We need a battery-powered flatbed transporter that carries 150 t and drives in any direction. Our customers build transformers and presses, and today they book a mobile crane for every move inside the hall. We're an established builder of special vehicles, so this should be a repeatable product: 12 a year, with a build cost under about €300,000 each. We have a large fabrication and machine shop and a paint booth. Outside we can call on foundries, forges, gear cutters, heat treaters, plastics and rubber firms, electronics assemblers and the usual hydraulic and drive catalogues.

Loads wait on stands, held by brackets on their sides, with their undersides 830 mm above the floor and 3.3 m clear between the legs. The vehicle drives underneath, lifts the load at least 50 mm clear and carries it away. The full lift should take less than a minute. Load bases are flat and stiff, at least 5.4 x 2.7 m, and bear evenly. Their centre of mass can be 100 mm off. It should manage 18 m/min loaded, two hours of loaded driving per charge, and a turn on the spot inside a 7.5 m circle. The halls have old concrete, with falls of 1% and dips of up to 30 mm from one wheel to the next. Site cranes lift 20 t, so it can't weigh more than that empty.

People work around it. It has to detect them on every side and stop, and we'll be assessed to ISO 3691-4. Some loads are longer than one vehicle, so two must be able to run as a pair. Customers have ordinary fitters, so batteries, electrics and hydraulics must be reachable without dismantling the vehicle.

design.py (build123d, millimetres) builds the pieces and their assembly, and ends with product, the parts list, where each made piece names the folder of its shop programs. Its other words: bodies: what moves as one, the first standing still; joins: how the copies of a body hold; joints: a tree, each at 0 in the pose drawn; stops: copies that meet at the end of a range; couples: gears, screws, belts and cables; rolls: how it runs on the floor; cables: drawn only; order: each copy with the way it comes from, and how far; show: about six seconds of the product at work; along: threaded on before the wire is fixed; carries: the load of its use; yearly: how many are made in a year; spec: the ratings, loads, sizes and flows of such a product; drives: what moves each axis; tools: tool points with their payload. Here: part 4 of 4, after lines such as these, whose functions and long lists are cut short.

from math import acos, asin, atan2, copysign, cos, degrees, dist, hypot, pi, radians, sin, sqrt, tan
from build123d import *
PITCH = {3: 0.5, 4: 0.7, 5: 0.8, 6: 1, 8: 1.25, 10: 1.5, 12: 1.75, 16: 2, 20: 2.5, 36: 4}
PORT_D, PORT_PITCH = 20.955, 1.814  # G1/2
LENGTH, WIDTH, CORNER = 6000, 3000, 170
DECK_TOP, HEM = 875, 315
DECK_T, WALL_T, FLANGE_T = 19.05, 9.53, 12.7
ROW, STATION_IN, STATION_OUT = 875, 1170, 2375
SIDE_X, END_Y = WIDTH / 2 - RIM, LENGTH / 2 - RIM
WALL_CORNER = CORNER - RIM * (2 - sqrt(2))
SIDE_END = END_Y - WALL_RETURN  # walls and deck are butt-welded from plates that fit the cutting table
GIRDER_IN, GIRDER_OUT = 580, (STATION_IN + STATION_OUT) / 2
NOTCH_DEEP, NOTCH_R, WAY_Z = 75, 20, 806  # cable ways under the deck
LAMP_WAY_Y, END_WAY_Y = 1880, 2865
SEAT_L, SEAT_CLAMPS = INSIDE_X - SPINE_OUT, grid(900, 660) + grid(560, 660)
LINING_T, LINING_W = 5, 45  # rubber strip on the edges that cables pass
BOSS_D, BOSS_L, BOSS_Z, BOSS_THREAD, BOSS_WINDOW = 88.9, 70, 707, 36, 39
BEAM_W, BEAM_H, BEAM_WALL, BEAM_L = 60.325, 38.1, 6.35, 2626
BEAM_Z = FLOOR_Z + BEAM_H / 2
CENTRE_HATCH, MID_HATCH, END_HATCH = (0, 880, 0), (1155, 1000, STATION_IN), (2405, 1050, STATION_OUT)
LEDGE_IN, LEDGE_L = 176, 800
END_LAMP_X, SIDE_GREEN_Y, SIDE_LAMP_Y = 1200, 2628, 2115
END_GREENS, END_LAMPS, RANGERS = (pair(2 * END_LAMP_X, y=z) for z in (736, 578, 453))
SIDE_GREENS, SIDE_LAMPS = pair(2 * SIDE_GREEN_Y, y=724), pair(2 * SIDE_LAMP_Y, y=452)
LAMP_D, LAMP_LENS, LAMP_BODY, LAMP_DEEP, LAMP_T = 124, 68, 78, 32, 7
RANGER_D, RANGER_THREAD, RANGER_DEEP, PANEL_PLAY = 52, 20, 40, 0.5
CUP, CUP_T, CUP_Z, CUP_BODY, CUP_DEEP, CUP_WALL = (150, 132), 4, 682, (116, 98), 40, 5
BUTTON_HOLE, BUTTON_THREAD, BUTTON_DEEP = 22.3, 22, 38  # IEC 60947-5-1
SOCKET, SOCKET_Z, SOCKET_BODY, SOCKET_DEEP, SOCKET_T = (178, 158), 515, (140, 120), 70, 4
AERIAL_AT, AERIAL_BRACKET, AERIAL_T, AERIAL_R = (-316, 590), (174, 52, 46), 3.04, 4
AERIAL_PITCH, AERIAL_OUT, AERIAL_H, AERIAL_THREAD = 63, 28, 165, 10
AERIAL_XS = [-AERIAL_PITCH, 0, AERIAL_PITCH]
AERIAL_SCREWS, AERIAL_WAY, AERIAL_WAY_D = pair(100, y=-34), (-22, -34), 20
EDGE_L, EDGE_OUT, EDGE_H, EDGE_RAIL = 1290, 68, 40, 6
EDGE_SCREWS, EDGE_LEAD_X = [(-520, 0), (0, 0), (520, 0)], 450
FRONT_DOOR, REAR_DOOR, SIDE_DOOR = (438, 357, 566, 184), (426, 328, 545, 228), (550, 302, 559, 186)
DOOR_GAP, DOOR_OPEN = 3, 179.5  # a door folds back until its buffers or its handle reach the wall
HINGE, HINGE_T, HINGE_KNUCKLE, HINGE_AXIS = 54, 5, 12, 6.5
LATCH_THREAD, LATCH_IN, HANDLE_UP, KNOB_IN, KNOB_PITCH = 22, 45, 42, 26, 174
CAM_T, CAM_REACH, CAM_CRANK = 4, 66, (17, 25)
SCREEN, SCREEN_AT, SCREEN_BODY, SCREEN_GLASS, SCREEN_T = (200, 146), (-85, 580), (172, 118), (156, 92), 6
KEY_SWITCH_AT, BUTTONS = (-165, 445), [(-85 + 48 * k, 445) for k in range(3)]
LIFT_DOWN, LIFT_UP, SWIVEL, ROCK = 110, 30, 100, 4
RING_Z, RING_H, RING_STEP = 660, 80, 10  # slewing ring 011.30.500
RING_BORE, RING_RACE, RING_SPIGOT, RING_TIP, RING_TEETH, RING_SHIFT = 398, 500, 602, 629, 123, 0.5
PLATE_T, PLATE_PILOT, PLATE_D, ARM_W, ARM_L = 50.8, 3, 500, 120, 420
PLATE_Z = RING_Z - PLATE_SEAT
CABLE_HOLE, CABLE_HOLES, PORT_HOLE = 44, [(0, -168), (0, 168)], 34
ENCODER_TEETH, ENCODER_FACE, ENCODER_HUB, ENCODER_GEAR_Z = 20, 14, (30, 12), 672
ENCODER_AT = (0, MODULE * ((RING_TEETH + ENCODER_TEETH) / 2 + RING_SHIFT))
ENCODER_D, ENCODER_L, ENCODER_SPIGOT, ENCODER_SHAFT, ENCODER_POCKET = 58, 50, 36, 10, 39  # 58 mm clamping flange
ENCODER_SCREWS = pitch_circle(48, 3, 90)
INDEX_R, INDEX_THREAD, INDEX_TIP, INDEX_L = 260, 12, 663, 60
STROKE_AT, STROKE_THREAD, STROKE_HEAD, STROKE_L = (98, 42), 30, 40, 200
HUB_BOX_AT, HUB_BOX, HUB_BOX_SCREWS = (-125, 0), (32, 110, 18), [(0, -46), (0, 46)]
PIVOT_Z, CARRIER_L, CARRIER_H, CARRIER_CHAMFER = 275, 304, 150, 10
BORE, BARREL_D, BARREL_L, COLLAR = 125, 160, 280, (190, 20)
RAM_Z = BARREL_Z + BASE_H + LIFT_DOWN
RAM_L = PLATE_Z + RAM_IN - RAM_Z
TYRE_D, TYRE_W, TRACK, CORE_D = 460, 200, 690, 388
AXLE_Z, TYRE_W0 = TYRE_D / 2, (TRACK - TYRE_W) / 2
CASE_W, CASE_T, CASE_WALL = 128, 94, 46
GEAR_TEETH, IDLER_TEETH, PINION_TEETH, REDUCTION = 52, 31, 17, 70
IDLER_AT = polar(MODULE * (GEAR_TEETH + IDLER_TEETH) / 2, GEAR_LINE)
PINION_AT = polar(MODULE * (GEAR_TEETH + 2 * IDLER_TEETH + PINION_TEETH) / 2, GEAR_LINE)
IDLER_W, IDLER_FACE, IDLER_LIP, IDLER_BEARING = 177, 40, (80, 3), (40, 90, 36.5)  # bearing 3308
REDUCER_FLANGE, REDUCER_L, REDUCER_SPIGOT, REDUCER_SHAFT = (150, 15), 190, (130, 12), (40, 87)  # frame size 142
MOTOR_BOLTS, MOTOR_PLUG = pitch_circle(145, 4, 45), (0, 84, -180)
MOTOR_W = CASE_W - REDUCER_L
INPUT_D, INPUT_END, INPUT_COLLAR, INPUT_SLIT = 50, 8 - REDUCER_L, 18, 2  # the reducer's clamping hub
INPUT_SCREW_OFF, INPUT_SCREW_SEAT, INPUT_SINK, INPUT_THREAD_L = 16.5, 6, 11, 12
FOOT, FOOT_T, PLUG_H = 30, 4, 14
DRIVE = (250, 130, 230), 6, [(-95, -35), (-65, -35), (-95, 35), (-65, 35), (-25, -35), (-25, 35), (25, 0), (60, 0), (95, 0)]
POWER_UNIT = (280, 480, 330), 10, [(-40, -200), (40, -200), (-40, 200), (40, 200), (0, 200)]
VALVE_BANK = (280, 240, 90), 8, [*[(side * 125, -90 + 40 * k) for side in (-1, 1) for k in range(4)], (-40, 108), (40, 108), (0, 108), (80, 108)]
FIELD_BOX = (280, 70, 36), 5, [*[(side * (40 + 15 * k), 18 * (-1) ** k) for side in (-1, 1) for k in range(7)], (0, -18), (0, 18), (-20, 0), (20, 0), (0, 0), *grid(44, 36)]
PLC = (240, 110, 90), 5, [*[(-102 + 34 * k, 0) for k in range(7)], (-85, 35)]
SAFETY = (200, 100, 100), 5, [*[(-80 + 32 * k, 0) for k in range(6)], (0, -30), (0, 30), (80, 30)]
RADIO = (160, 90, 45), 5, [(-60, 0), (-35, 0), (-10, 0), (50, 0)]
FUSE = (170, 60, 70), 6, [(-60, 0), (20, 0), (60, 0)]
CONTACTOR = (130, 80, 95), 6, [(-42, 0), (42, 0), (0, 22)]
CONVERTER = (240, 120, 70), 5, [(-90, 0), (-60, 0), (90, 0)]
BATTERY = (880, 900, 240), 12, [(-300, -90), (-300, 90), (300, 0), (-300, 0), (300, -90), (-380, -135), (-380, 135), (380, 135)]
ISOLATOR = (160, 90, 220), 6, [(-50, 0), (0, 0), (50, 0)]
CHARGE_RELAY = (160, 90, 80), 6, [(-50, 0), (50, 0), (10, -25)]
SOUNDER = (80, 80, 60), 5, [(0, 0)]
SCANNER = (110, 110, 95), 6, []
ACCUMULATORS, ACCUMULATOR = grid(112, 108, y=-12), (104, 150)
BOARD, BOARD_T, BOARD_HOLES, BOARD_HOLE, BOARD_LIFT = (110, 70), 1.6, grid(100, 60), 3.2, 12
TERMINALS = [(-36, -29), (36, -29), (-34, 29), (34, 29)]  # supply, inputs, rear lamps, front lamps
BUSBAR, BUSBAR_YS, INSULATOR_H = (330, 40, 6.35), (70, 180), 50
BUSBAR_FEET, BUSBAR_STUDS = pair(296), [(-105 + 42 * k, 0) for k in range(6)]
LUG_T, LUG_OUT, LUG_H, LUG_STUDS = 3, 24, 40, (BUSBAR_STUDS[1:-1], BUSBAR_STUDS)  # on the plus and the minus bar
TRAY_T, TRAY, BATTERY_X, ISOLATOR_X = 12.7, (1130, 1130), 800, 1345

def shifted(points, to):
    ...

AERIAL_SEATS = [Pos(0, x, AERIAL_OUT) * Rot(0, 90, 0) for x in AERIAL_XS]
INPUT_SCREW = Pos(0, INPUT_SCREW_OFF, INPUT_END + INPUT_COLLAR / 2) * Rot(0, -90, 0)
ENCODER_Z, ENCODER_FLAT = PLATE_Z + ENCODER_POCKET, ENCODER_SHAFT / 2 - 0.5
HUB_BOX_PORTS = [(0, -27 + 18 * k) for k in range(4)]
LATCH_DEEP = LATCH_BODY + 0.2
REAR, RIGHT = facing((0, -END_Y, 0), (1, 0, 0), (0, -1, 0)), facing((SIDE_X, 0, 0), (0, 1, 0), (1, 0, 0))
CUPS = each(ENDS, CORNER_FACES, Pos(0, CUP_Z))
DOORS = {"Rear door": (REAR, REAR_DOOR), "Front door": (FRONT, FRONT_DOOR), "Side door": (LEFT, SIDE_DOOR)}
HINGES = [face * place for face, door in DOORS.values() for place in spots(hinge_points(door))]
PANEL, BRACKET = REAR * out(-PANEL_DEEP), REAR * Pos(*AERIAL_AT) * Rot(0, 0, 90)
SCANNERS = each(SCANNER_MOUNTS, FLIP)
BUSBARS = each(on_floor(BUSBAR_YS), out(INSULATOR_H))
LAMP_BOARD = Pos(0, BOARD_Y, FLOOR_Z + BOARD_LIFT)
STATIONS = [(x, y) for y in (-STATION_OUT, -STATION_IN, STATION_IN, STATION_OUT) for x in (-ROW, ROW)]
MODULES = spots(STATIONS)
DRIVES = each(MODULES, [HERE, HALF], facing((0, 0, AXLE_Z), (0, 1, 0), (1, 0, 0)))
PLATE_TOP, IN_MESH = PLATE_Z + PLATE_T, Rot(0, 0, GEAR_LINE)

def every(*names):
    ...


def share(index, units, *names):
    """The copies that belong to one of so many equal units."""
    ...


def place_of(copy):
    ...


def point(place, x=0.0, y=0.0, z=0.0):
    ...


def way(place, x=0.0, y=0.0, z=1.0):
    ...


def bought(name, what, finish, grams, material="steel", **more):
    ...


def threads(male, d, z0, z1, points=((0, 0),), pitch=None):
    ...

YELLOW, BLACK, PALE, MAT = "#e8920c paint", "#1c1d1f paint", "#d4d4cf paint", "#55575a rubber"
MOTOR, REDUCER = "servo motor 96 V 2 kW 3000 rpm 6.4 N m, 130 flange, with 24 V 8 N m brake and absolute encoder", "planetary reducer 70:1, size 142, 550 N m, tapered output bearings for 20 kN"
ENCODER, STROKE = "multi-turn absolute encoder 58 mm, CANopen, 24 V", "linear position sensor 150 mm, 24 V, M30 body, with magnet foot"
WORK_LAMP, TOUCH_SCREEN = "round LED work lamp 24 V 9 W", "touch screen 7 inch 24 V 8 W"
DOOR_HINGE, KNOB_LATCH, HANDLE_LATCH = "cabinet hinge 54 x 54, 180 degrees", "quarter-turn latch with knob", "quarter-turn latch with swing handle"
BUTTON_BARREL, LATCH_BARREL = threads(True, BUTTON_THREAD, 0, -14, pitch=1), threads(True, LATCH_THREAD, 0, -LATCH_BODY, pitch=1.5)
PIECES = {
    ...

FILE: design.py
    **bought("Reducer", REDUCER, "#2f3a36 paint", 11000, threads=threads(False, 8, -REDUCER_L, 25 - REDUCER_L, MOTOR_BOLTS)),
    **bought("Reducer output", REDUCER, "steel", 6000),
    **bought("Reducer input", REDUCER, "steel", 800,
             threads=[{"male": False, "d": 6, "pitch": PITCH[6], "from": point(INPUT_SCREW, z=-INPUT_SLIT / 2), "to": point(INPUT_SCREW, z=-INPUT_SLIT / 2 - INPUT_THREAD_L)}]),
    **bought("Reducer plug", "push-in sealing plug for a hole of 12", "black rubber", 1.5, "rubber NBR"),
    **bought("Encoder", ENCODER, "aluminium", 350, "aluminium", threads=threads(False, 4, 0, -10, ENCODER_SCREWS)),
    **bought("Encoder shaft", ENCODER, "steel", 40),
    **bought("Stroke sensor", STROKE, "stainless steel", 520, threads=threads(True, STROKE_THREAD, 0, -60, pitch=1.5)),
    **bought("Stroke rod", STROKE, "stainless steel", 90),
    **bought("Index switch", "inductive switch M12, 4 mm range, 24 V, with lock nut", "nickel", 30, "brass", threads=threads(True, INDEX_THREAD, 0, PLATE_Z - INDEX_TIP, pitch=1)),
    **bought("Burst valve", "hose-burst valve G1/2 with swivel, 350 bar", "zinc steel", 330, threads=threads(True, PORT_D, 0, -14, pitch=PORT_PITCH)),
    **bought("Sensor box", "CANopen sensor box, M12 sockets, 24 V", "yellow plastic", 110, "PA6"),
    **bought("Battery", "lithium iron phosphate battery 102 V 314 Ah with BMS protection, thermistors and fuse", "dark grey paint", 260000),
    **bought("Isolator", "battery isolator switch 150 V 600 A", "red plastic", 2800, "PA6"),
    **bought("Charge relay", "charging contactor 150 V 200 A, 24 V coil, with fuse", "grey plastic", 1200, "PA6"),
    **bought("Main fuse", "fuse 150 V 400 A in holder, with fused 20 A tap", "white plastic", 900, "PA6"),
    **bought("Contactor", "DC contactor 150 V 500 A, 24 V coil, with precharge resistor", "black plastic", 1300, "PA6"),
    **bought("Converter", "isolated DC-DC converter 96 V to 24 V 480 W, current-limited", "aluminium", 1600, "aluminium"),
    **bought("Servo drive", "two-axis servo drive 96 V 2 x 60 A peak, with fuse, 24 V outputs for brakes and sensors, and safe torque off", "#39414a paint", 6500, "aluminium"),
    **bought("Controller", "PLC 24 V 20 W with CANopen and Ethernet", "#4a5560 plastic", 1100, "ABS"),
    **bought("Safety controller", "two-channel safety controller 24 V 10 W", "yellow plastic", 700, "ABS"),
    **bought("Radio", "radio and tandem link 24 V 6 W", "aluminium", 500, "aluminium"),
    **bought("Sounder", "warning sounder 24 V 5 W", "red plastic", 250, "ABS"),
    **bought("Field box", "I/O distribution box, fused M12 sockets, 24 V", "black plastic", 600, "PA6"),
    **bought("Scanner", "safety laser scanner 270 degrees, beam at most 30 mm from its end, 24 V 7 W", "black plastic", 1200, "aluminium"),
    **bought("Power unit", "hydraulic power unit 96 V 7.5 kW, 18 l/min, 210 bar, with 24 l tank, filter, relief valve, starter and fuse", "#2d4f7c paint", 82000),
    **bought("Valve bank", "four-section valve bank 24 V with load-holding valves and pressure sensors", "zinc steel", 42000,
             threads=threads(False, PORT_D, VALVE_BANK[0][2], VALVE_BANK[0][2] - 20, ACCUMULATORS, PORT_PITCH)),
    **bought("Accumulator", "diaphragm accumulator 0.75 l, 250 bar, G1/2", BLACK, 3000, threads=threads(True, PORT_D, 0, -14, pitch=PORT_PITCH)),
    **bought("Insulator", "busbar insulator 50 mm, M8", "red plastic", 110, "bakelite", threads=threads(True, 8, 0, -12) + threads(False, 8, INSULATOR_H, INSULATOR_H - 20)),

    **bought("Standoff", "hexagon spacer M3 x 12, male-female", "brass", 3, "brass", threads=threads(True, 3, 0, -6) + threads(False, 3, BOARD_LIFT, BOARD_LIFT - 7.5)),
    **bought("Cable lug", "angled crimp lug M8", "tin", 45, "copper"),
    **bought("Green lamp", "green LED marker lamp 24 V 2 W", "#35f06a plastic", 60, "PC"),
    **bought("Lamp bezel", WORK_LAMP, "black plastic", 330, "aluminium"),
    **bought("Lamp lens", WORK_LAMP, "#dfe8ea plastic", 25, "PC"),
    **bought("Range sensor", "ultrasonic range sensor 24 V, M20", "black plastic", 70, "PA6", threads=threads(True, RANGER_THREAD, 0, -30, pitch=1.5)),
    **bought("Stop button", "emergency stop button 22 mm, two break contacts, 24 V", "#b3201a plastic", 60, "PA6", threads=BUTTON_BARREL),
    **bought("Push button", "push button 22 mm, 24 V", "black plastic", 35, "PA6", threads=BUTTON_BARREL),
    **bought("Key switch", "key switch 22 mm, 24 V", "chrome", 70, "zinc", threads=BUTTON_BARREL),
    **{k: v for name in ("Stop nut", "Panel nut") for k, v in bought(name, "panel nut M22 x 1", "nickel", 8, "brass", threads=threads(False, BUTTON_THREAD, 0, 6, pitch=1)).items()},
    **bought("Screen", TOUCH_SCREEN, "black plastic", 620, "ABS"),
    **bought("Screen glass", TOUCH_SCREEN, "#d5e6c8 plastic", 70, "glass"),
    **bought("Charging socket", "recessed charging socket 150 V 200 A", "black plastic", 900, "PA6"),
    **bought("Aerial", "whip aerial 433 MHz, M10", "black plastic", 20, "brass", threads=threads(True, AERIAL_THREAD, 0, -12, pitch=1)),
    **bought("Safety edge", "contact safety edge 68 x 40 x 1290 on aluminium rail, 24 V", "#1b1b1c rubber", 2300, "rubber EPDM on aluminium"),
    **bought("Buffer", "rubber buffer 24 x 15, M6 stud", "black rubber", 10, "rubber NR", threads=threads(True, 6, 0, -8)),
    **bought("Fixed leaf", DOOR_HINGE, BLACK, 55, "zinc"),
    **bought("Moving leaf", DOOR_HINGE, BLACK, 50, "zinc"),
    **bought("Knob housing", KNOB_LATCH, BLACK, 70, "zinc", threads=LATCH_BARREL),
    **bought("Knob", KNOB_LATCH, BLACK, 45, "zinc", threads=threads(False, 5, -LATCH_DEEP - CAM_T, 14 - LATCH_DEEP - CAM_T)),
    **bought("Knob cam", "cranked latch cam 48", "zinc steel", 35),
    **bought("Handle housing", HANDLE_LATCH, "#b9bcc0 paint", 130, "zinc", threads=LATCH_BARREL),
    **bought("Handle", HANDLE_LATCH, "chrome", 120, "zinc", threads=threads(False, 5, -LATCH_DEEP - CAM_T, 14 - LATCH_DEEP - CAM_T)),
    **bought("Handle cam", "cranked latch cam 66", "zinc steel", 48),
    **bought("Latch nut", "latch nut M22 x 1.5", "zinc steel", 10, threads=threads(False, LATCH_THREAD, 0, 5, pitch=1.5)),
}

# ---- Bodies, joints and drives
MODULE_BODIES = {
    "swivel": ["Inner race", "Inner race bolt", "Top plate", "Guide rod", "Rod screw", "Ram", "Ram screw", "Piston seal", "Wear band", "Burst valve", "Encoder", "Encoder screw",
               "Index switch", "Stroke sensor", "Sensor box", "Sensor box screw", "Plate grommet"],
    "encoder": ["Encoder shaft", "Encoder gear", "Encoder set screw"],
    "lift": ["Carrier", "Guide sleeve", "Trunnion", "Grease nipple", "Barrel", "Barrel base", "Back-up ring", "Base O-ring", "Gland", "Wiper", "Breather", "Stroke rod"],
    "rock": ["Yoke", "Pivot bush", "Gear case", "Dowel", "Yoke bolt", "Stub axle", "Axle screw", "Idler pin", "Idler cone", "Idler spacer", "Pin O-ring", "Reducer", "Reducer screw", "Reducer plug", "Motor", "Motor screw",
             "Inner cone", "Outer cone", "Axle nut", "Case gasket", "Case cover", "Hub seal", "Cover screw", "Guard spacer", "Wheel guard", "Guard screw", "Lashing bracket", "Lashing screw"],
}
DRIVE_BODIES = {
    "wheel": ["Hub", "Key", "Wheel gear", "Inner cup", "Outer cup", "Wheel core", "Tyre", "Wheel bolt", "Hub plug", "Wheel cap", "Wheel cap screw"],
    "idler": ["Idler", "Idler cup"],
    "pinion": ["Reducer output", "Pinion", "Pinion set screw"],
    "rotor": ["Motor rotor", "Reducer input", "Clamp screw"],
}
MOTOR_NM, MOTOR_RPM, EFFICIENCY, RATIO = 6.4, 3000, 0.88, REDUCTION * GEAR_TEETH / PINION_TEETH
WHEEL_NM, PISTON_AREA, WORKING_MPA, RELIEF_MPA, PAYLOAD_KG = round(MOTOR_NM * RATIO * EFFICIENCY), pi * BORE ** 2 / 4, 18, 21, 150000
X, Y, Z, UNDER = [1, 0, 0], [0, 1, 0], [0, 0, 1], [0, 0, -1]
bodies, joints, stops, couples, drives, joins = {"frame": []}, [], [], [], [], []


def joint(name, kind, on, at, axis, **more):
    joints.append({"name": name, "type": kind, "on": on, "moves": name, "at": at, "axis": axis, **more})


def join(kind, index, units, *pairs):
    """Joins pieces within one unit: one to many, or copy by copy."""
    for first, second in pairs:
        a, b = share(index, units, first), share(index, units, second)
        joins.extend([p, b[k * len(b) // len(a)], kind] for k, p in enumerate(a))


for m, module in enumerate(MODULES):
    n = m + 1
    bodies.update({f"{body} {n}": share(m, len(MODULES), *names) for body, names in MODULE_BODIES.items()})
    # The module's two wheel motors steer the swivel and their brakes hold it; it has no motor of its own
    joint(f"swivel {n}", "hinge", "frame", point(module, z=RING_Z + RING_H / 2), Z, range=[-SWIVEL, SWIVEL], holds_by="load")
    joint(f"encoder {n}", "hinge", f"swivel {n}", point(module, *ENCODER_AT, ENCODER_Z), Z)
    joint(f"lift {n}", "slide", f"swivel {n}", point(module, z=RAM_Z), UNDER, range=[-LIFT_DOWN, LIFT_UP])
    joint(f"rock {n}", "hinge", f"lift {n}", point(module, z=PIVOT_Z), Y, range=[-ROCK, ROCK], holds_by="load", after={f"lift {n}": -LIFT_DOWN})
    stops += [{"joint": f"swivel {n}", "at": side * SWIVEL, "between": [f"Top plate-{n}", f"Stop peg-{2 * m + k}"]} for k, side in ((1, -1), (2, 1))]
    stops += [{"joint": f"lift {n}", "at": end, "between": [f"Ram-{n}", f"{cap}-{n}"]} for end, cap in ((-LIFT_DOWN, "Barrel base"), (LIFT_UP, "Gland"))]
    stops += [{"joint": f"rock {n}", "at": side * ROCK, "between": [f"Gear case-{2 * m + 1}", f"Carrier-{n}"]} for side in (-1, 1)]
    couples.append({"follows": f"encoder {n}", "drive": f"swivel {n}", "ratio": RING_TEETH / ENCODER_TEETH, "between": [f"Encoder gear-{n}", f"Outer race-{n}"], "planet": True})
    # The lift's brake is its group's load-holding valve, with the burst valve behind it; it sinks by the vehicle's weight
    drives.append({"joint": f"lift {n}", "by": [f"Barrel-{n}", f"Ram-{n}"], "rated": round(PISTON_AREA * WORKING_MPA), "peak": round(PISTON_AREA * RELIEF_MPA), "speed": 3, "brake": True})
    join("press", m, len(MODULES), ("Guide sleeve", "Carrier"), ("Trunnion", "Carrier"), ("Pivot bush", "Yoke"), ("Plate grommet", "Top plate"))
    # The O-ring is stretched into its groove, and the bore squeezes it by a fifth
    join("press", m, len(MODULES), ("Base O-ring", "Barrel base"))
    join("glue", m, len(MODULES), ("Seat lining", "Seat"))
    join("magnet", m, len(MODULES), ("Stroke rod", "Carrier"))

for d, drive in enumerate(DRIVES):
    n, axle, rolling = d + 1, f"rock {d // 2 + 1}", [-1, 0, 0]
    bodies.update({f"{body} {n}": share(d, len(DRIVES), *names) for body, names in DRIVE_BODIES.items()})
    joint(f"wheel {n}", "hinge", axle, point(drive, z=TRACK / 2), rolling)
    joint(f"idler {n}", "hinge", axle, point(drive, *IDLER_AT, IDLER_W + IDLER_FACE / 2), rolling)
    joint(f"pinion {n}", "hinge", axle, point(drive, *PINION_AT, CASE_W), rolling)
    joint(f"rotor {n}", "hinge", axle, point(drive, *PINION_AT, MOTOR_W), rolling)
    couples += [{"follows": f"idler {n}", "drive": f"wheel {n}", "ratio": -GEAR_TEETH / IDLER_TEETH, "between": [f"Idler-{n}", f"Wheel gear-{n}"]},
                {"follows": f"pinion {n}", "drive": f"idler {n}", "ratio": -IDLER_TEETH / PINION_TEETH, "between": [f"Pinion-{n}", f"Idler-{n}"]},
                {"follows": f"rotor {n}", "drive": f"pinion {n}", "ratio": REDUCTION, "between": [f"Reducer input-{n}", f"Reducer output-{n}"], "unit": True}]
    drives.append({"joint": f"wheel {n}", "by": [f"Motor-{n}", f"Motor rotor-{n}"], "rated": WHEEL_NM, "peak": 2 * WHEEL_NM, "speed": round(6 * MOTOR_RPM / RATIO), "brake": True})
    join("press", d, len(DRIVES), ("Idler pin", "Gear case"), ("Idler cup", "Idler"), ("Wheel gear", "Hub"), ("Inner cup", "Hub"), ("Outer cup", "Hub"), ("Inner cone", "Stub axle"))
    # The dowel (m6), the seal and the plugs are sold oversize, and drawn at their nominal sizes
    join("press", d, len(DRIVES), ("Dowel", "Gear case"), ("Hub seal", "Case cover"), ("Hub plug", "Wheel core"), ("Reducer plug", "Reducer"))
    # The reducer's slit hub clamps the motor's degreased shaft: its M6 screw at 14 N m holds about 35 N m, against the motor's peak of 13.
    join("clamp", d, len(DRIVES), ("Motor rotor", "Reducer input"))

LATCHES = [("Rear door", "Knob", 1), ("Rear door", "Knob", 2), ("Front door", "Handle", 1), ("Side door", "Handle", 2)]
for k, (door, kind, n) in enumerate(LATCHES):
    bodies[f"latch {k + 1}"] = [f"{kind}-{n}", f"{kind} cam-{n}", f"Cam screw-{k + 1}"]
for k, (name, (face, door)) in enumerate(DOORS.items()):
    mine = [(f"latch {j + 1}", kind, n) for j, (on, kind, n) in enumerate(LATCHES) if on == name]
    bodies[name.lower()] = [f"{name}-1", *share(k, 3, "Moving leaf", "Door hinge screw"), *[f"{kind} housing-{n}" for _, kind, n in mine],
                            *[f"Latch nut-{latch.split()[1]}" for latch, _, _ in mine], *(every("Pane", "Buffer") if door is REAR_DOOR else [])]
    joint(name.lower(), "hinge", "frame", point(HINGES[2 * k], z=HINGE_AXIS), Z, range=[0, DOOR_OPEN], after={latch: 90 for latch, _, _ in mine})
    stops.append({"joint": name.lower(), "at": 0, "between": [f"{name}-1", f"Door stop-{k + 1}"]})
    for latch, kind, n in mine:
        joint(latch, "hinge", name.lower(), point(place_of(f"{kind}-{n}")), way(face), range=[0, 90], holds_by=[f"{kind}-{n}", f"{kind} housing-{n}"])


# ---- The frame's seams are MAG fillet and butt welds. The butt edges are bevelled by hand and ground flush; neither bevels nor beads are drawn
def nearest(copy, *names):
    return min(every(*names), key=lambda other: dist(middle_of(copy), middle_of(other)))


OFF_MIDDLE = {"Centre web": (GIRDER_IN, 0), "Mid web": (SEAT_L / 2, 0), "End web": (SEAT_L / 2, 0), "Side wall": (GIRDER_OUT, BOSS_Z), "Vented wall": (GIRDER_OUT, BOSS_Z),
              "Rear floor": (0, -GIRDER_OUT), "Front floor": (0, GIRDER_OUT)}


def middle_of(copy):
    return point(place_of(copy), *OFF_MIDDLE.get(copy.rpartition("-")[0], (0, 0)))[:2]


DECKS, WEBS, GIRDERS = ("Centre deck", "Mid deck", "End deck"), ("Centre web", "Mid web", "End web"), ("Inner girder", "Outer girder")
LONG_WALLS, MID_WALLS, END_WALLS, FLOORS = ("Side wall", "Vented wall"), ("Door wall", "Socket wall"), ("Rear wall", "Front wall"), ("Rear floor", "Front floor")
SEAMS = [(["Mid deck"], ["Centre deck"]), (["End deck"], ["Mid deck"]), (GIRDERS, ["Mid deck"]), (["Lifting boss"], ["Outer girder"]), (WEBS, DECKS), (WEBS, GIRDERS), (["Mid web"], ["Inner girder"]),
         (["Mid web"], ["Outer girder"]), (["Seat skirt"], DECKS), (["Seat skirt"], ["Seat"]), (["Seat"], WEBS), (["Seat"], LONG_WALLS), (["Stop peg"], ["Seat"]), (["Hatch ledge"], WEBS), (["Hatch ring"], DECKS),
         (LONG_WALLS, ["Mid deck"]), (LONG_WALLS, ["End deck"]), (LONG_WALLS, ["Outer girder"]), (LONG_WALLS, ["Inner girder"]), (LONG_WALLS, MID_WALLS), (LONG_WALLS, END_WALLS), (MID_WALLS, ["Centre deck"]),
         (END_WALLS, ["End deck"]), (["End web"], END_WALLS), (["Door stop"], [*END_WALLS, "Door wall"]), (["Control panel"], ["Rear wall"]), (["Corner band"], END_WALLS),
         (["Seat skirt"], WEBS), (["Lifting boss"], LONG_WALLS), (["Centre web"], FLOORS[:1]), (["Centre web"], FLOORS[1:]), (GIRDERS, FLOORS),
         (["Mid web", "End web"], FLOORS), (["Rear floor"], ["Front floor"]), (["End flange"], END_WALLS), (["Side flange"], LONG_WALLS), (LONG_WALLS + MID_WALLS, ["Mid flange"]),
         (["Cross flange"], ["Outer girder"]), (["Tray rail"], ["Inner girder"]), (["Bumper beam"], END_WALLS), (["Beam cap"], ["Bumper beam"]), (["Scanner block"], ["End flange"])]
joins += [[a, b, "weld"] for a, b in dict.fromkeys((copy, nearest(copy, *others)) for names, others in SEAMS for copy in every(*names))]
joins += [[skirt, nearest(skirt, *(LONG_WALLS if abs(middle_of(skirt)[1]) < SIDE_END else END_WALLS)), "weld"] for skirt in every("Seat skirt")]
joins += [[mat, nearest(mat, *DECKS), "glue"] for mat in every("Centre mat", "Mid mat", "End mat")]
joins += [[grommet, nearest(grommet, *WEBS), "glue"] for grommet in every("Battery grommet", "Web grommet", "Lamp grommet")]
joins += [[grommet, nearest(grommet, *END_WALLS), "press"] for grommet in every("Edge grommet", "Aerial grommet")]
joins += [[grommet, nearest(grommet, *(END_WALLS if k < 4 else LONG_WALLS)), "press"] for k, grommet in enumerate(every("Lead grommet"))]
joins += [[lining, nearest(lining, *GIRDERS), "glue"] for lining in every("Window lining")]
joins += [["Pane-1", "Rear door-1", "glue"], ["Rating plate-1", "Rear wall-1", "glue"]]


# ---- Order of assembly
def put(names, way_in, travel):
    return {"put": names, "from": way_in, "travel": travel}


def fit(names, travel, sign=1):
    """Each copy comes in along its own z; those that come from one side go in together."""
    sides = {}
    for copy in names:
        sides.setdefault(tuple(way(place_of(copy), z=sign)), []).append(copy)
    return [put(group, list(side), travel) for side, group in sides.items()]


def singly(names, way_in, travel):
    return [put([copy], way_in, travel) for copy in names]


def built_aside(name, steps, way_in, travel):
    return [{"group": name, "steps": steps}, put([f"@{name}"], way_in, travel)]


def frame_steps():
    """Welded upside down on the deck plates."""
    steps = [{"put": ["Centre deck-1"]}, put(every("Mid deck"), UNDER, 50), put(every("End deck"), UNDER, 50), put(every("Hatch ring"), UNDER, 50), put(every(*GIRDERS), UNDER, 50), *fit(every("Lifting boss"), 100)]
    steps += [put(every(*WEBS), UNDER, 560), put(every("Seat skirt"), UNDER, 560)]
    for m in range(len(MODULES)):
        steps += built_aside(f"seat {m + 1}", [{"put": [f"Seat-{m + 1}"]}, put(share(m, len(MODULES), "Stop peg"), UNDER, 30)], UNDER, 500)
    steps += [put(every("Hatch ledge"), UNDER, 560), *singly(every(*MID_WALLS), UNDER, 560), *singly(every(*LONG_WALLS, *END_WALLS), UNDER, 560)]
    steps += [put(every("Door stop"), UNDER, 480), put(every("Control panel"), UNDER, 450), *singly(every("Corner band"), UNDER, 560)]
    return steps + singly(every(*FLOORS, "End flange", "Mid flange", "Side flange"), UNDER, 50) + [put(every("Cross flange", "Tray rail"), UNDER, 50), *fit(every("Bumper beam"), 100), *fit(every("Beam cap"), 20), put(every("Scanner block"), UNDER, 50)]


def drive_steps(d):
    def of(*names):
        return share(d, len(DRIVES), *names)

    n, outward, inward, nose = d + 1, way(DRIVES[d]), way(DRIVES[d], z=-1), way(DRIVES[d], -1, 0, 0)
    case = [{"put": of("Gear case")}, put(of("Stub axle"), outward, 100), put(of("Axle screw"), inward, 80), put(of("Idler pin"), outward, 100), put(of("Dowel"), inward, 50)]
    reducer = [{"put": of("Reducer", "Reducer output", "Reducer input")}, put(of("Pinion"), outward, 100), *fit(of("Pinion set screw"), 30)]
    idler = [{"put": of("Idler")}, put(of("Idler cone", "Idler cup"), outward, 60)]
    # The cups are pressed into the hub, the inner cone onto the axle, and the outer cone slides on last; here each bearing goes in whole
    hub = [{"put": of("Hub")}, *fit(of("Key"), 30), put(of("Wheel gear"), inward, 60), put(of("Inner cone", "Inner cup"), inward, 140), put(of("Outer cone", "Outer cup"), outward, 70)]
    cover = [{"put": of("Case cover")}, put(of("Hub seal"), outward, 30)]
    return [*built_aside(f"case {n}", case, outward, 100), put(of("Yoke bolt"), outward, 150),
            *built_aside(f"reducer {n}", reducer, inward, 600), put(of("Reducer screw"), inward, 60), put(of("Motor", "Motor rotor"), inward, 450), put(of("Motor screw"), inward, 50),
            put(of("Clamp screw"), nose, 90), put(of("Reducer plug"), nose, 20),
            *built_aside(f"idler {n}", idler, outward, 100), put(of("Idler spacer"), outward, 50), put(of("Pin O-ring"), outward, 30),
            *built_aside(f"hub {n}", hub, outward, 260), put(of("Axle nut"), outward, 50), put(of("Case gasket"), outward, 220),
            *built_aside(f"cover {n}", cover, outward, 220), put(of("Cover screw"), outward, 50), put(of("Wheel core", "Tyre"), outward, 200), put(of("Wheel bolt", "Hub plug"), outward, 70),
            put(of("Wheel cap"), outward, 30), put(of("Wheel cap screw"), outward, 30), put(of("Guard spacer"), outward, 30), put(of("Wheel guard"), outward, 200),
            put(of("Guard screw"), outward, 130), put(of("Lashing bracket"), nose, 30), put(of("Lashing screw"), nose, 30)]


def module_steps(m):
    def of(*names):
        return share(m, len(MODULES), *names)

    n = m + 1
    ram = [{"put": of("Ram")}, put(of("Piston seal"), UNDER, 30), put(of("Wear band"), UNDER, 50)]
    base = [{"put": of("Barrel base")}, put(of("Back-up ring"), Z, 30), put(of("Base O-ring"), Z, 30)]
    gland = [{"put": of("Gland")}, put(of("Wiper", "Breather"), Z, 30)]
    cylinder = [{"put": of("Barrel")}, *built_aside(f"ram {n}", ram, Z, 150), *built_aside(f"gland {n}", gland, Z, 240), put(of("Burst valve"), Z, 30)]
    head = [{"put": of("Top plate")}, put(of("Encoder", "Encoder shaft"), UNDER, 100), put(of("Encoder screw"), Z, 40), put(of("Encoder gear"), Z, 50), *fit(of("Encoder set screw"), 30),
            put(of("Index switch"), UNDER, 70), put(of("Sensor box", "Plate grommet"), Z, 50), put(of("Sensor box screw"), Z, 40), *built_aside(f"cylinder {n}", cylinder, UNDER, 100),
            put(of("Ram screw"), Z, 70), put(of("Stroke sensor", "Stroke rod"), Z, 340), put(of("Guide rod"), UNDER, 50), put(of("Rod screw"), Z, 80)]
    axle = [{"put": of("Carrier")}, put(of("Guide sleeve"), Z, 140), *fit(of("Trunnion"), 80), *fit(of("Grease nipple"), 20)]
    for yoke, bush in zip(of("Yoke"), of("Pivot bush")):
        axle += built_aside(yoke.lower(), [{"put": [yoke]}, *fit([bush], 100)], way(place_of(yoke), z=-1), 120)
    axle += drive_steps(2 * m) + drive_steps(2 * m + 1)
    return [put(of("Seat lining"), UNDER, 500), put(of("Outer race", "Inner race"), UNDER, 500), put(of("Outer race bolt"), UNDER, 100), put(of("Index target"), UNDER, 30),
            *built_aside(f"head {n}", head, UNDER, 600), put(of("Inner race bolt"), UNDER, 90), *built_aside(f"axle {n}", axle, UNDER, 450), *built_aside(f"base {n}", base, UNDER, 70)]


def equipment_steps():
    steps = fit(every("Battery grommet", "Web grommet", "Lamp grommet"), 40) + fit(every("Edge grommet", "Aerial grommet"), 80) + fit(every("Lead grommet"), 30)
    for lining in every("Window lining"):
        y = middle_of(lining)[1]
        steps += [{"put": [lining], "path": [[0, copysign(MID_HATCH[0] + copysign(LEDGE_L / 2 + LINING_W, abs(y) - MID_HATCH[0]), y) - y, 0], [0, 0, 300]]}]
    steps += [*fit(every("Screen", "Screen glass"), 200), *fit(every("Screen screw", "Key switch", "Push button"), 200), *fit(every("Panel nut"), 50)]
    steps += [put(every("Main fuse", "Contactor", "Converter", "Servo drive", "Controller", "Safety controller", "Radio", "Sounder", "Field box", "Power unit", "Valve bank", "Insulator", "Standoff"), Z, 560)]
    steps += [put(every("Power screw", "Control screw", "Power unit bolt", "Valve bank bolt", "Accumulator", "Lamp board"), Z, 560)]
    for k, mine in enumerate((slice(len(LUG_STUDS[0])), slice(len(LUG_STUDS[0]), None))):
        bar = [{"put": [f"Busbar-{k + 1}"]}, put(every("Cable lug")[mine], Z, 30), put(every("Lug screw")[mine], Z, 50), put(every("Lug nut")[mine], UNDER, 30)]
        steps += built_aside(f"busbar {k + 1}", bar, Z, 560)
    steps += [put(every("Busbar screw", "Board screw"), Z, 560)]
    # A tray with its battery is low enough to roll under the raised vehicle on a low pallet truck.
    for k, unit in enumerate(("Isolator-1", "Charge relay-1")):
        tray = [{"put": share(k, 2, "Battery tray")}, put([*share(k, 2, "Battery"), unit], Z, 50), put(share(k, 2, "Battery bolt", "Tray screw"), Z, 50)]
        steps += [*built_aside(f"battery {k + 1}", tray, UNDER, 450), put(share(k, 2, "Tray bolt"), UNDER, 50)]
    return steps + [put(every("Scanner"), UNDER, 50), put(every("Scanner screw"), UNDER, 50)]


def outfit_steps():
    steps = []
    for k, cup in enumerate(CUPS):
        steps += built_aside(f"stop {k + 1}", [{"put": share(k, 4, "Stop cup")}, *fit(share(k, 4, "Stop button"), 100), *fit(share(k, 4, "Stop nut"), 50)], way(cup), 100)
    steps += fit(every("Lamp bezel", "Lamp lens"), 60) + fit(every("Green lamp", "Range sensor", "Charging socket", "Rating plate", "Aerial bracket", "Safety edge", "Side strip"), 100)
    steps += fit(every("Cup screw", "Lamp screw", "Green lamp screw", "Socket screw", "Bracket screw", "Edge screw", "Strip screw"), 110) + fit(every("Aerial"), 20)
    steps += fit(every("Sensor nut"), 40) + fit(every("Aerial nut"), 15)
    for k, (name, (face, door)) in enumerate(DOORS.items()):
        leaf, outward, inward = [{"put": [f"{name}-1"]}], way(face), way(face, z=-1)
        mine = [(j + 1, kind, n) for j, (on, kind, n) in enumerate(LATCHES) if on == name]
        leaf += [put([f"{kind} housing-{n}", f"{kind}-{n}"], outward, 40) for _, kind, n in mine] + [put([f"Latch nut-{j}" for j, _, _ in mine], inward, 30)]
        leaf += [put([f"{kind} cam-{n}" for _, kind, n in mine], inward, 30), put([f"Cam screw-{j}" for j, _, _ in mine], inward, 30)]
        leaf += [put(every("Pane"), inward, 30), put(every("Buffer"), outward, 30)] if door is REAR_DOOR else []
        leaf += [put(share(k, 3, "Fixed leaf", "Moving leaf"), outward, 30), put(share(k, 3, "Door hinge screw"), outward, 30)]
        hooked = {"at": point(face, -door[0] / 2, door[2], -WALL_T), "axis": Z, "angle": -12}
        steps += [{"group": name.lower(), "steps": leaf}, {"put": [f"@{name.lower()}"], "turn": hooked, "path": [way(face, 45, 0, 9.5), way(face, z=80)]}]
        steps += [put(share(k, 3, "Wall hinge screw"), outward, 30)]
    return steps + [put(every("Centre hatch", "Mid hatch", "End hatch", "Round hatch"), Z, 60), put(every("Hatch screw", "Round hatch screw"), Z, 60), put(every("Centre mat", "Mid mat", "End mat"), Z, 50)]


order = frame_steps() + [step for m in range(len(MODULES)) for step in module_steps(m)] + equipment_steps() + outfit_steps()

# ---- Cables
# 102 V rail: two batteries in parallel, 350 A rated and 700 A for seconds -> isolator -> 400 A fuse -> two contactors in series -> plus busbar; minus to its own busbar (95 mm2).
#   Each busbar feeds a chain of four two-axis servo drives forward and one aft (50 mm2, 175 A each) and the power unit (25 mm2, 90 A), which runs only at a standstill.
#   The charging socket reaches the right battery by a minus lead and, through the charge relay, a plus lead (50 mm2); that battery's BMS switches the relay. Both BMS report to the PLC.
#   The rail floats against the frame, and no mains comes aboard.
# 24 V rail: converter, 20 A, from the fuse's tap -> safety controller -> PLC, screen, radio, sounder, lamp board, field boxes and the drives' logic.
# Each wheel motor, with its brake (24 V, 1 A, made by the drive from the 102 V rail) and encoder: one hybrid cable (6 mm2, 25 A rated, 50 A peak) from its axis of the module's drive.
# Swivel encoder, index switch and stroke sensor: sensor box on the top plate -> one CANopen cable to that drive. The drives share one bus with safe torque off.
# Stop buttons, safety edges and scanners: each field box -> safety controller, which drops both contactors and so the brakes.
# Range sensors, valve coils and the pump's starter: field box -> PLC. Lamps (4 A): lamp board -> field boxes.
# Oil: power unit -> valve bank -> a 1/4 inch hose to each ram; the two modules of a corner form a group.
# Cables and hoses are tied in bundles along the spine and at each grommet of the frame; the ties are not drawn
POWER, SIGNAL, HOSE = "orange rubber", "dark grey rubber", "black rubber"
BEND, MAIN = 3.6, 17.5  # bend radius in diameters, and the diameter of a 95 mm2 lead
LOW_LANE = 758  # height of the lower run of signal leads along the spine
MOTOR_BOW, SENSOR_BOW, BOW_L = 250, 210, 260  # the leads lie in a bow on each seat, which pays out as the module swivels and lifts
cables = []


def lead(d, finish, corners, body="frame", then=()):
    """A cable along straight runs with round corners, and on through the given points of other bodies."""
    corners = [Vector(*c) for c in corners]
    runs = [(b - a).normalized() for a, b in zip(corners, corners[1:])]
    points = [(corners[0], runs[0])]
    for corner, before, after in zip(corners[1:], runs, runs[1:]):
        back = BEND * d * tan(radians(before.get_angle(after)) / 2)
        points += [(corner - before * back, before), (corner + after * back, after)] if back > 0.5 else []
    points.append((corners[-1], runs[-1]))
    cables.append({"d": d, "finish": finish, "through": [*[[body, [round(v, 2) for v in p], [round(v, 4) for v in t]] for p, t in points], *then]})


def plug(unit, copy, k):
    return point(place_of(copy), *unit[2][k], unit[0][2] + PLUG_H)


def lug(bar, k):
    return point(BUSBARS[bar], BUSBAR_STUDS[k][0], LUG_OUT, BUSBAR[2] + LUG_H)


def over(a, b, z, *via):
    """Up from a, along at height z, and down to b."""
    return [a, (*a[:2], z), *[(x, y, z) for x, y in via], (*b[:2], z), b]


def link(d, finish, a, b, z=None, *via):
    lead(d, finish, over(a, b, z or max(a[2], b[2]) + BEND * d + 6, *via))


for k, (side, lane) in enumerate(((-1, 0), (1, 1))):
    battery = f"Battery-{k + 1}"
    link(MAIN, POWER, plug(BATTERY, battery, lane), lug(1, 5 * lane), WAY_Z - 6, (side * 330, 110))
lead(MAIN, POWER, over(plug(BATTERY, "Battery-1", 2), plug(ISOLATOR, "Isolator-1", 1), WAY_Z))
link(MAIN, POWER, plug(BATTERY, "Battery-2", 3), plug(ISOLATOR, "Isolator-1", 2), WAY_Z + 16, (380, -50), (-380, -50), (-600, -170), (-1100, -170))
link(MAIN, POWER, plug(ISOLATOR, "Isolator-1", 0), plug(FUSE, "Main fuse-1", 0), WAY_Z - 12, (-1150, 190), (-700, 190), (-400, -110), (-200, -110))
link(MAIN, POWER, plug(FUSE, "Main fuse-1", 2), plug(CONTACTOR, "Contactor-1", 1))
link(MAIN, POWER, plug(CONTACTOR, "Contactor-1", 0), plug(CONTACTOR, "Contactor-2", 0))
link(MAIN, POWER, plug(CONTACTOR, "Contactor-2", 1), lug(0, 3))
link(6, POWER, plug(FUSE, "Main fuse-1", 1), plug(CONVERTER, "Converter-1", 0), 540, (-170, -250), (-170, 260))
link(6, POWER, lug(1, 3), plug(CONVERTER, "Converter-1", 1))
lead(14, POWER, [point(RIGHT, -50, SOCKET_Z, -SOCKET_DEEP), (ISOLATOR_X, -50, SOCKET_Z), plug(CHARGE_RELAY, "Charge relay-1", 0)])
link(14, POWER, plug(CHARGE_RELAY, "Charge relay-1", 1), plug(BATTERY, "Battery-2", 2))
minus = plug(BATTERY, "Battery-2", 4)
lead(14, POWER, [point(RIGHT, -20, SOCKET_Z + 30, -SOCKET_DEEP), (1300, -20, SOCKET_Z + 30), (1300, -20, 660), (*minus[:2], 660), minus])
link(5, SIGNAL, plug(BATTERY, "Battery-2", 7), plug(CHARGE_RELAY, "Charge relay-1", 2), 660)
link(6, SIGNAL, plug(BATTERY, "Battery-1", 6), plug(BATTERY, "Battery-2", 5), WAY_Z + 10)
start, port = plug(BATTERY, "Battery-2", 6), plug(PLC, "Controller-1", 6)
lead(6, SIGNAL, [start, (*start[:2], WAY_Z + 14), (145, start[1], WAY_Z + 14), (145, -300, 760), (145, -1900, 760), (*port[:2], 760), port])
link(6, SIGNAL, plug(VALVE_BANK, "Valve bank-1", 11), plug(POWER_UNIT, "Power unit-1", 4), 762)
for bar in (0, 1):
    link(12, POWER, lug(bar, 4), plug(POWER_UNIT, "Power unit-1", 2 + bar), 740 + 14 * bar, (128 - 12 * bar, 480), (128 - 12 * bar, 2450))
for chain, end in enumerate((-1, 1)):
    first = 4 * chain + 1
    for bar in (0, 1):
        link(14, POWER, lug(bar, 2 - chain), plug(DRIVE, f"Servo drive-{first}", bar), 640 + 20 * bar)
    for n in range(first, first + 3):
        for d, finish, leaves, enters in ((14, POWER, 2, 0), (14, POWER, 3, 1), (7, SIGNAL, 5, 4)):
            link(d, finish, plug(DRIVE, f"Servo drive-{n}", leaves), plug(DRIVE, f"Servo drive-{n + 1}", enters))
link(7, SIGNAL, plug(DRIVE, "Servo drive-1", 4), plug(DRIVE, "Servo drive-5", 4), 690)
link(7, SIGNAL, plug(SAFETY, "Safety controller-1", 3), plug(DRIVE, "Servo drive-4", 5), 640)
link(8, SIGNAL, plug(CONVERTER, "Converter-1", 2), plug(SAFETY, "Safety controller-1", 5), 772, (130, 200), (130, -1900))
for k in (0, 1):
    link(6, SIGNAL, plug(SAFETY, "Safety controller-1", 1 + k), plug(CONTACTOR, f"Contactor-{k + 1}", 2), 772, (-10 + 20 * k, -1850))
link(8, SIGNAL, plug(SAFETY, "Safety controller-1", 0), plug(PLC, "Controller-1", 0))
link(5, SIGNAL, plug(PLC, "Controller-1", 3), plug(SOUNDER, "Sounder-1", 0), 490)
link(7, SIGNAL, plug(PLC, "Controller-1", 4), plug(RADIO, "Radio-1", 3))
link(10, SIGNAL, plug(PLC, "Controller-1", 2), plug(FIELD_BOX, "Field box-1", 16), 520)
link(10, SIGNAL, plug(SAFETY, "Safety controller-1", 4), plug(FIELD_BOX, "Field box-2", 17), 772, (110, -1850), (110, 1850))
link(10, SIGNAL, plug(SAFETY, "Safety controller-1", 6), plug(FIELD_BOX, "Field box-1", 14), 620)
link(10, SIGNAL, plug(PLC, "Controller-1", 7), plug(FIELD_BOX, "Field box-2", 18), LOW_LANE, (-45, -1850), (-45, 1850), (0, 2400), (-60, 2690))
link(7, SIGNAL, plug(VALVE_BANK, "Valve bank-1", 10), plug(FIELD_BOX, "Field box-2", 16), 700)
BOARD_TERMINALS = [point(LAMP_BOARD, x, y, BOARD_T + 11) for x, y in TERMINALS]
for k, port in enumerate((1, 5)):
    link(6, SIGNAL, plug(PLC, "Controller-1", port), BOARD_TERMINALS[k], 560)
link(7, SIGNAL, BOARD_TERMINALS[2], plug(FIELD_BOX, "Field box-1", 15), 600)
link(7, SIGNAL, BOARD_TERMINALS[3], plug(FIELD_BOX, "Field box-2", 14), 772, (-110, -1850), (-110, 1850))
for k, place in enumerate([SCREEN_AT, KEY_SWITCH_AT, *BUTTONS]):
    back, port = point(PANEL, *place, -BUTTON_DEEP), point(place_of("Controller-1"), -60 + 30 * k, -PLC[0][1] / 2, 60)
    lead(5, SIGNAL, [back, (back[0], -2660, back[2]), (port[0], -2480, back[2]), (port[0], -2400, port[2]), port])
for k, scanner in enumerate(SCANNERS):
    start, rise = [point(scanner, SCANNER[0][0] / 2 + x, 30, 25) for x in (10, 40)]
    port, y = plug(FIELD_BOX, f"Field box-{k // 2 + 1}", 19 + k), copysign(END_WAY_Y + 75, start[1])
    lead(5, SIGNAL, [start, rise, (*rise[:2], WAY_Z), (copysign(1250, start[0]), y, WAY_Z), (port[0], y, WAY_Z), (*port[:2], WAY_Z), port])
for k, x in enumerate(AERIAL_XS):
    foot, hole, port = point(BRACKET * AERIAL_SEATS[k], z=-12), point(REAR, *shifted([AERIAL_WAY], AERIAL_AT)[0]), plug(RADIO, "Radio-1", k)
    x, y, z = hole[0] + (5, 0, -5)[k], -2935 + 8 * k, hole[2] + 4 * (k - 1)
    lead(3, HOSE, [foot, (*foot[:2], z), (x, foot[1], z), (x, y, z), (x, y, 824), (port[0], y, 824), (*port[:2], 824), port])
for k in (0, 1):
    start, inlet = plug(POWER_UNIT, "Power unit-1", k), plug(VALVE_BANK, "Valve bank-1", 8 + k)
    link(13, HOSE, start, inlet)

for k, end in enumerate((-1, 1)):
    for j, side in enumerate((-1, 1)):
        def at(x, y, z):
            return side * x, end * y, z

        corner = SIDE_X - WALL_CORNER / 2 - (CUP_DEEP - CUP_WALL + BUTTON_DEEP) / sqrt(2)
        slant, ways = END_Y - SIDE_X, [END_WAY_Y + 60 - 20 * n for n in range(5)]
        on_end = [(END_LAMP_X, END_Y, END_GREENS[0][1]), (END_LAMP_X, END_Y - LAMP_DEEP, END_LAMPS[0][1]), (END_LAMP_X, END_Y - RANGER_DEEP, RANGERS[0][1]), (EDGE_LEAD_X, END_Y + BEAM_W, BEAM_Z)]
        routes = [[(x, y, z), (x, way_y, z), (x, way_y, WAY_Z)] for (x, y, z), way_y in zip(on_end, ways)]
        routes += [[(corner, corner + slant, CUP_Z), (ways[4] - 20 - slant, ways[4] - 20, CUP_Z), (ways[4] - 20 - slant, ways[4] - 20, WAY_Z)],
                   [(SIDE_X, SIDE_GREEN_Y, SIDE_GREENS[0][1]), (1450, SIDE_GREEN_Y, SIDE_GREENS[0][1]), (1440, 2700, 695), (1360, 2800, 695), (1280, ways[4] - 40, WAY_Z)],
                   [(SIDE_X - LAMP_DEEP, SIDE_LAMP_Y, SIDE_LAMPS[0][1]), (1430, SIDE_LAMP_Y, SIDE_LAMPS[0][1]), (1430, 2030, 560), (1430, LAMP_WAY_Y, 690), (1430, LAMP_WAY_Y, WAY_Z)]]
        for n, route in enumerate(routes):
            port = plug(FIELD_BOX, f"Field box-{k + 1}", 7 * j + n)
            lead(5, SIGNAL, [*[at(*p) for p in route], (port[0], end * route[-1][1], WAY_Z), (*port[:2], WAY_Z), port])

for m, (x0, y0) in enumerate(STATIONS):
    side, end, module, swivel = (1 if x0 > 0 else -1), (1 if y0 > 0 else -1), MODULES[m], f"swivel {m + 1}"
    rank = 2 * (abs(y0) == STATION_OUT) + (side > 0)
    servo, lane, mouth = f"Servo drive-{4 * (end > 0) + rank + 1}", 680 + 18 * rank, x0 - side * 260

    def to_module(start, across_by, z, bow=0):
        y = y0 + across_by
        slack = [(mouth - side * (40 + k * BOW_L / 2), y + copysign(bow, across_by) * (k == 1), WAY_Z) for k in (2, 1, 0) if bow]
        return [start, (*start[:2], z), (start[0], y, z), (side * 200, y, WAY_Z), *slack, (mouth, y, WAY_Z)]

    for j, q in enumerate((1, -1)):
        hole, motor = (8, -q * CABLE_HOLES[1][1]), place_of(f"Motor-{2 * m + j + 1}")
        lead(13, POWER, to_module(plug(DRIVE, servo, 6 + j), -q * 54, lane, MOTOR_BOW), then=[
            [swivel, point(module, *hole, PLATE_TOP + 10), UNDER], [swivel, point(module, *hole, PLATE_Z - 10), UNDER], [f"rock {m + 1}", point(motor, *MOTOR_PLUG), way(motor, z=-1)]])
    ports = [point(module, *p, PLATE_TOP + HUB_BOX[2] + 8) for p in shifted(HUB_BOX_PORTS, HUB_BOX_AT)]
    lead(6, SIGNAL, to_module(plug(DRIVE, servo, 8), 22, lane, SENSOR_BOW), then=[[swivel, ports[0], UNDER]])
    lead(4, SIGNAL, over(ports[1], point(module, *STROKE_AT, PLATE_TOP + STROKE_HEAD), 725, (x0, y0 - 50)), swivel)
    for port, dy, target in ((ports[2], -6, point(module, 0, INDEX_R, INDEX_TIP - INDEX_L)), (ports[3], 6, point(module, *ENCODER_AT, ENCODER_Z - ENCODER_L - 10))):
        hole = point(module, -10, CABLE_HOLES[1][1] + dy)[:2]
        lead(4, SIGNAL, [port, (*port[:2], 715), (*hole, 715), (*hole, target[2] - 20), (*target[:2], target[2] - 20), target], swivel)
    start, z = plug(VALVE_BANK, "Valve bank-1", 4 * (side > 0) + m // 2), 636 + 18 * (m // 2)
    run = [start, (*start[:2], z), (side * 165, start[1] + (130 if y0 > start[1] else -130), z), (side * 165, y0 - 10, z), (side * 165, y0 - 10, WAY_Z), (mouth, y0 - 10, WAY_Z)]
    lead(13, HOSE, run, then=[[swivel, point(module, z=RAM_Z + RAM_L + PLATE_T + 30), UNDER]])


def all_of(kind, value):
    return {f"{kind} {m + 1}": value for m in range(len(MODULES))}


def steered(angles):
    """Each module turns to its angle by running its two wheels against each other."""
    wheels = {f"wheel {d + 1}": degrees(RUN / AXLE_Z) + (-1) ** d * angles[d // 2] * TRACK / TYRE_D for d in range(len(DRIVES))}
    return {**{f"swivel {m + 1}": angle for m, angle in enumerate(angles)}, **wheels}


RUN = 1500
AHEAD, SIDEWAYS, ON_THE_SPOT = [0] * len(MODULES), [90] * len(MODULES), [round(degrees(atan2(y * x, x * x))) for x, y in STATIONS]

product = {
    "name": "Heavy flatbed transporter, 150 t",
    "yearly": 12,
    "pieces": PIECES,
    "bodies": bodies,
    "joins": joins,
    "joints": joints,
    "stops": stops,
    "couples": couples,
    "drives": drives,
    "tools": [{"on": "Centre deck-1", "at": [0, 0, DECK_TOP], "payload_kg": PAYLOAD_KG}],
    "rolls": {"along": Y, "wheels": [[f"wheel {d + 1}", f"Tyre-{d + 1}"] for d in range(len(DRIVES))]},
    "carries": [{"on": every("Centre mat", "Mid mat", "End mat"), "newtons": round(9.81 * PAYLOAD_KG)}],
    "cables": cables,
    "order": order,
    "show": [
        {"light": True, "seconds": 0.2},
        {"move": all_of("lift", -LIFT_DOWN), "seconds": 0.7},
        *[{"move": all_of("rock", angle), "seconds": 0.25} for angle in (ROCK, -ROCK, 0)],
        {"move": all_of("lift", 0), "seconds": 0.7},
        {"move": {"roll": RUN}, "seconds": 1.5},
        *[{"move": steered(angles), "seconds": 0.9} for angles in (SIDEWAYS, ON_THE_SPOT, AHEAD)],
    ],
    "spec": {"size": [WIDTH, 2 * (END_Y + BEAM_W + EDGE_OUT), DECK_TOP], "grams": 18_000_000, "volts": 102, "watts": 36000,
             "flows": [{"of": "oil", "bar": 10 * RELIEF_MPA, "in": point(module, z=RAM_Z + RAM_L + PLATE_T + 26), "out": point(module, z=RAM_Z - LIFT_DOWN / 2), "bore": 6} for module in MODULES]},
}
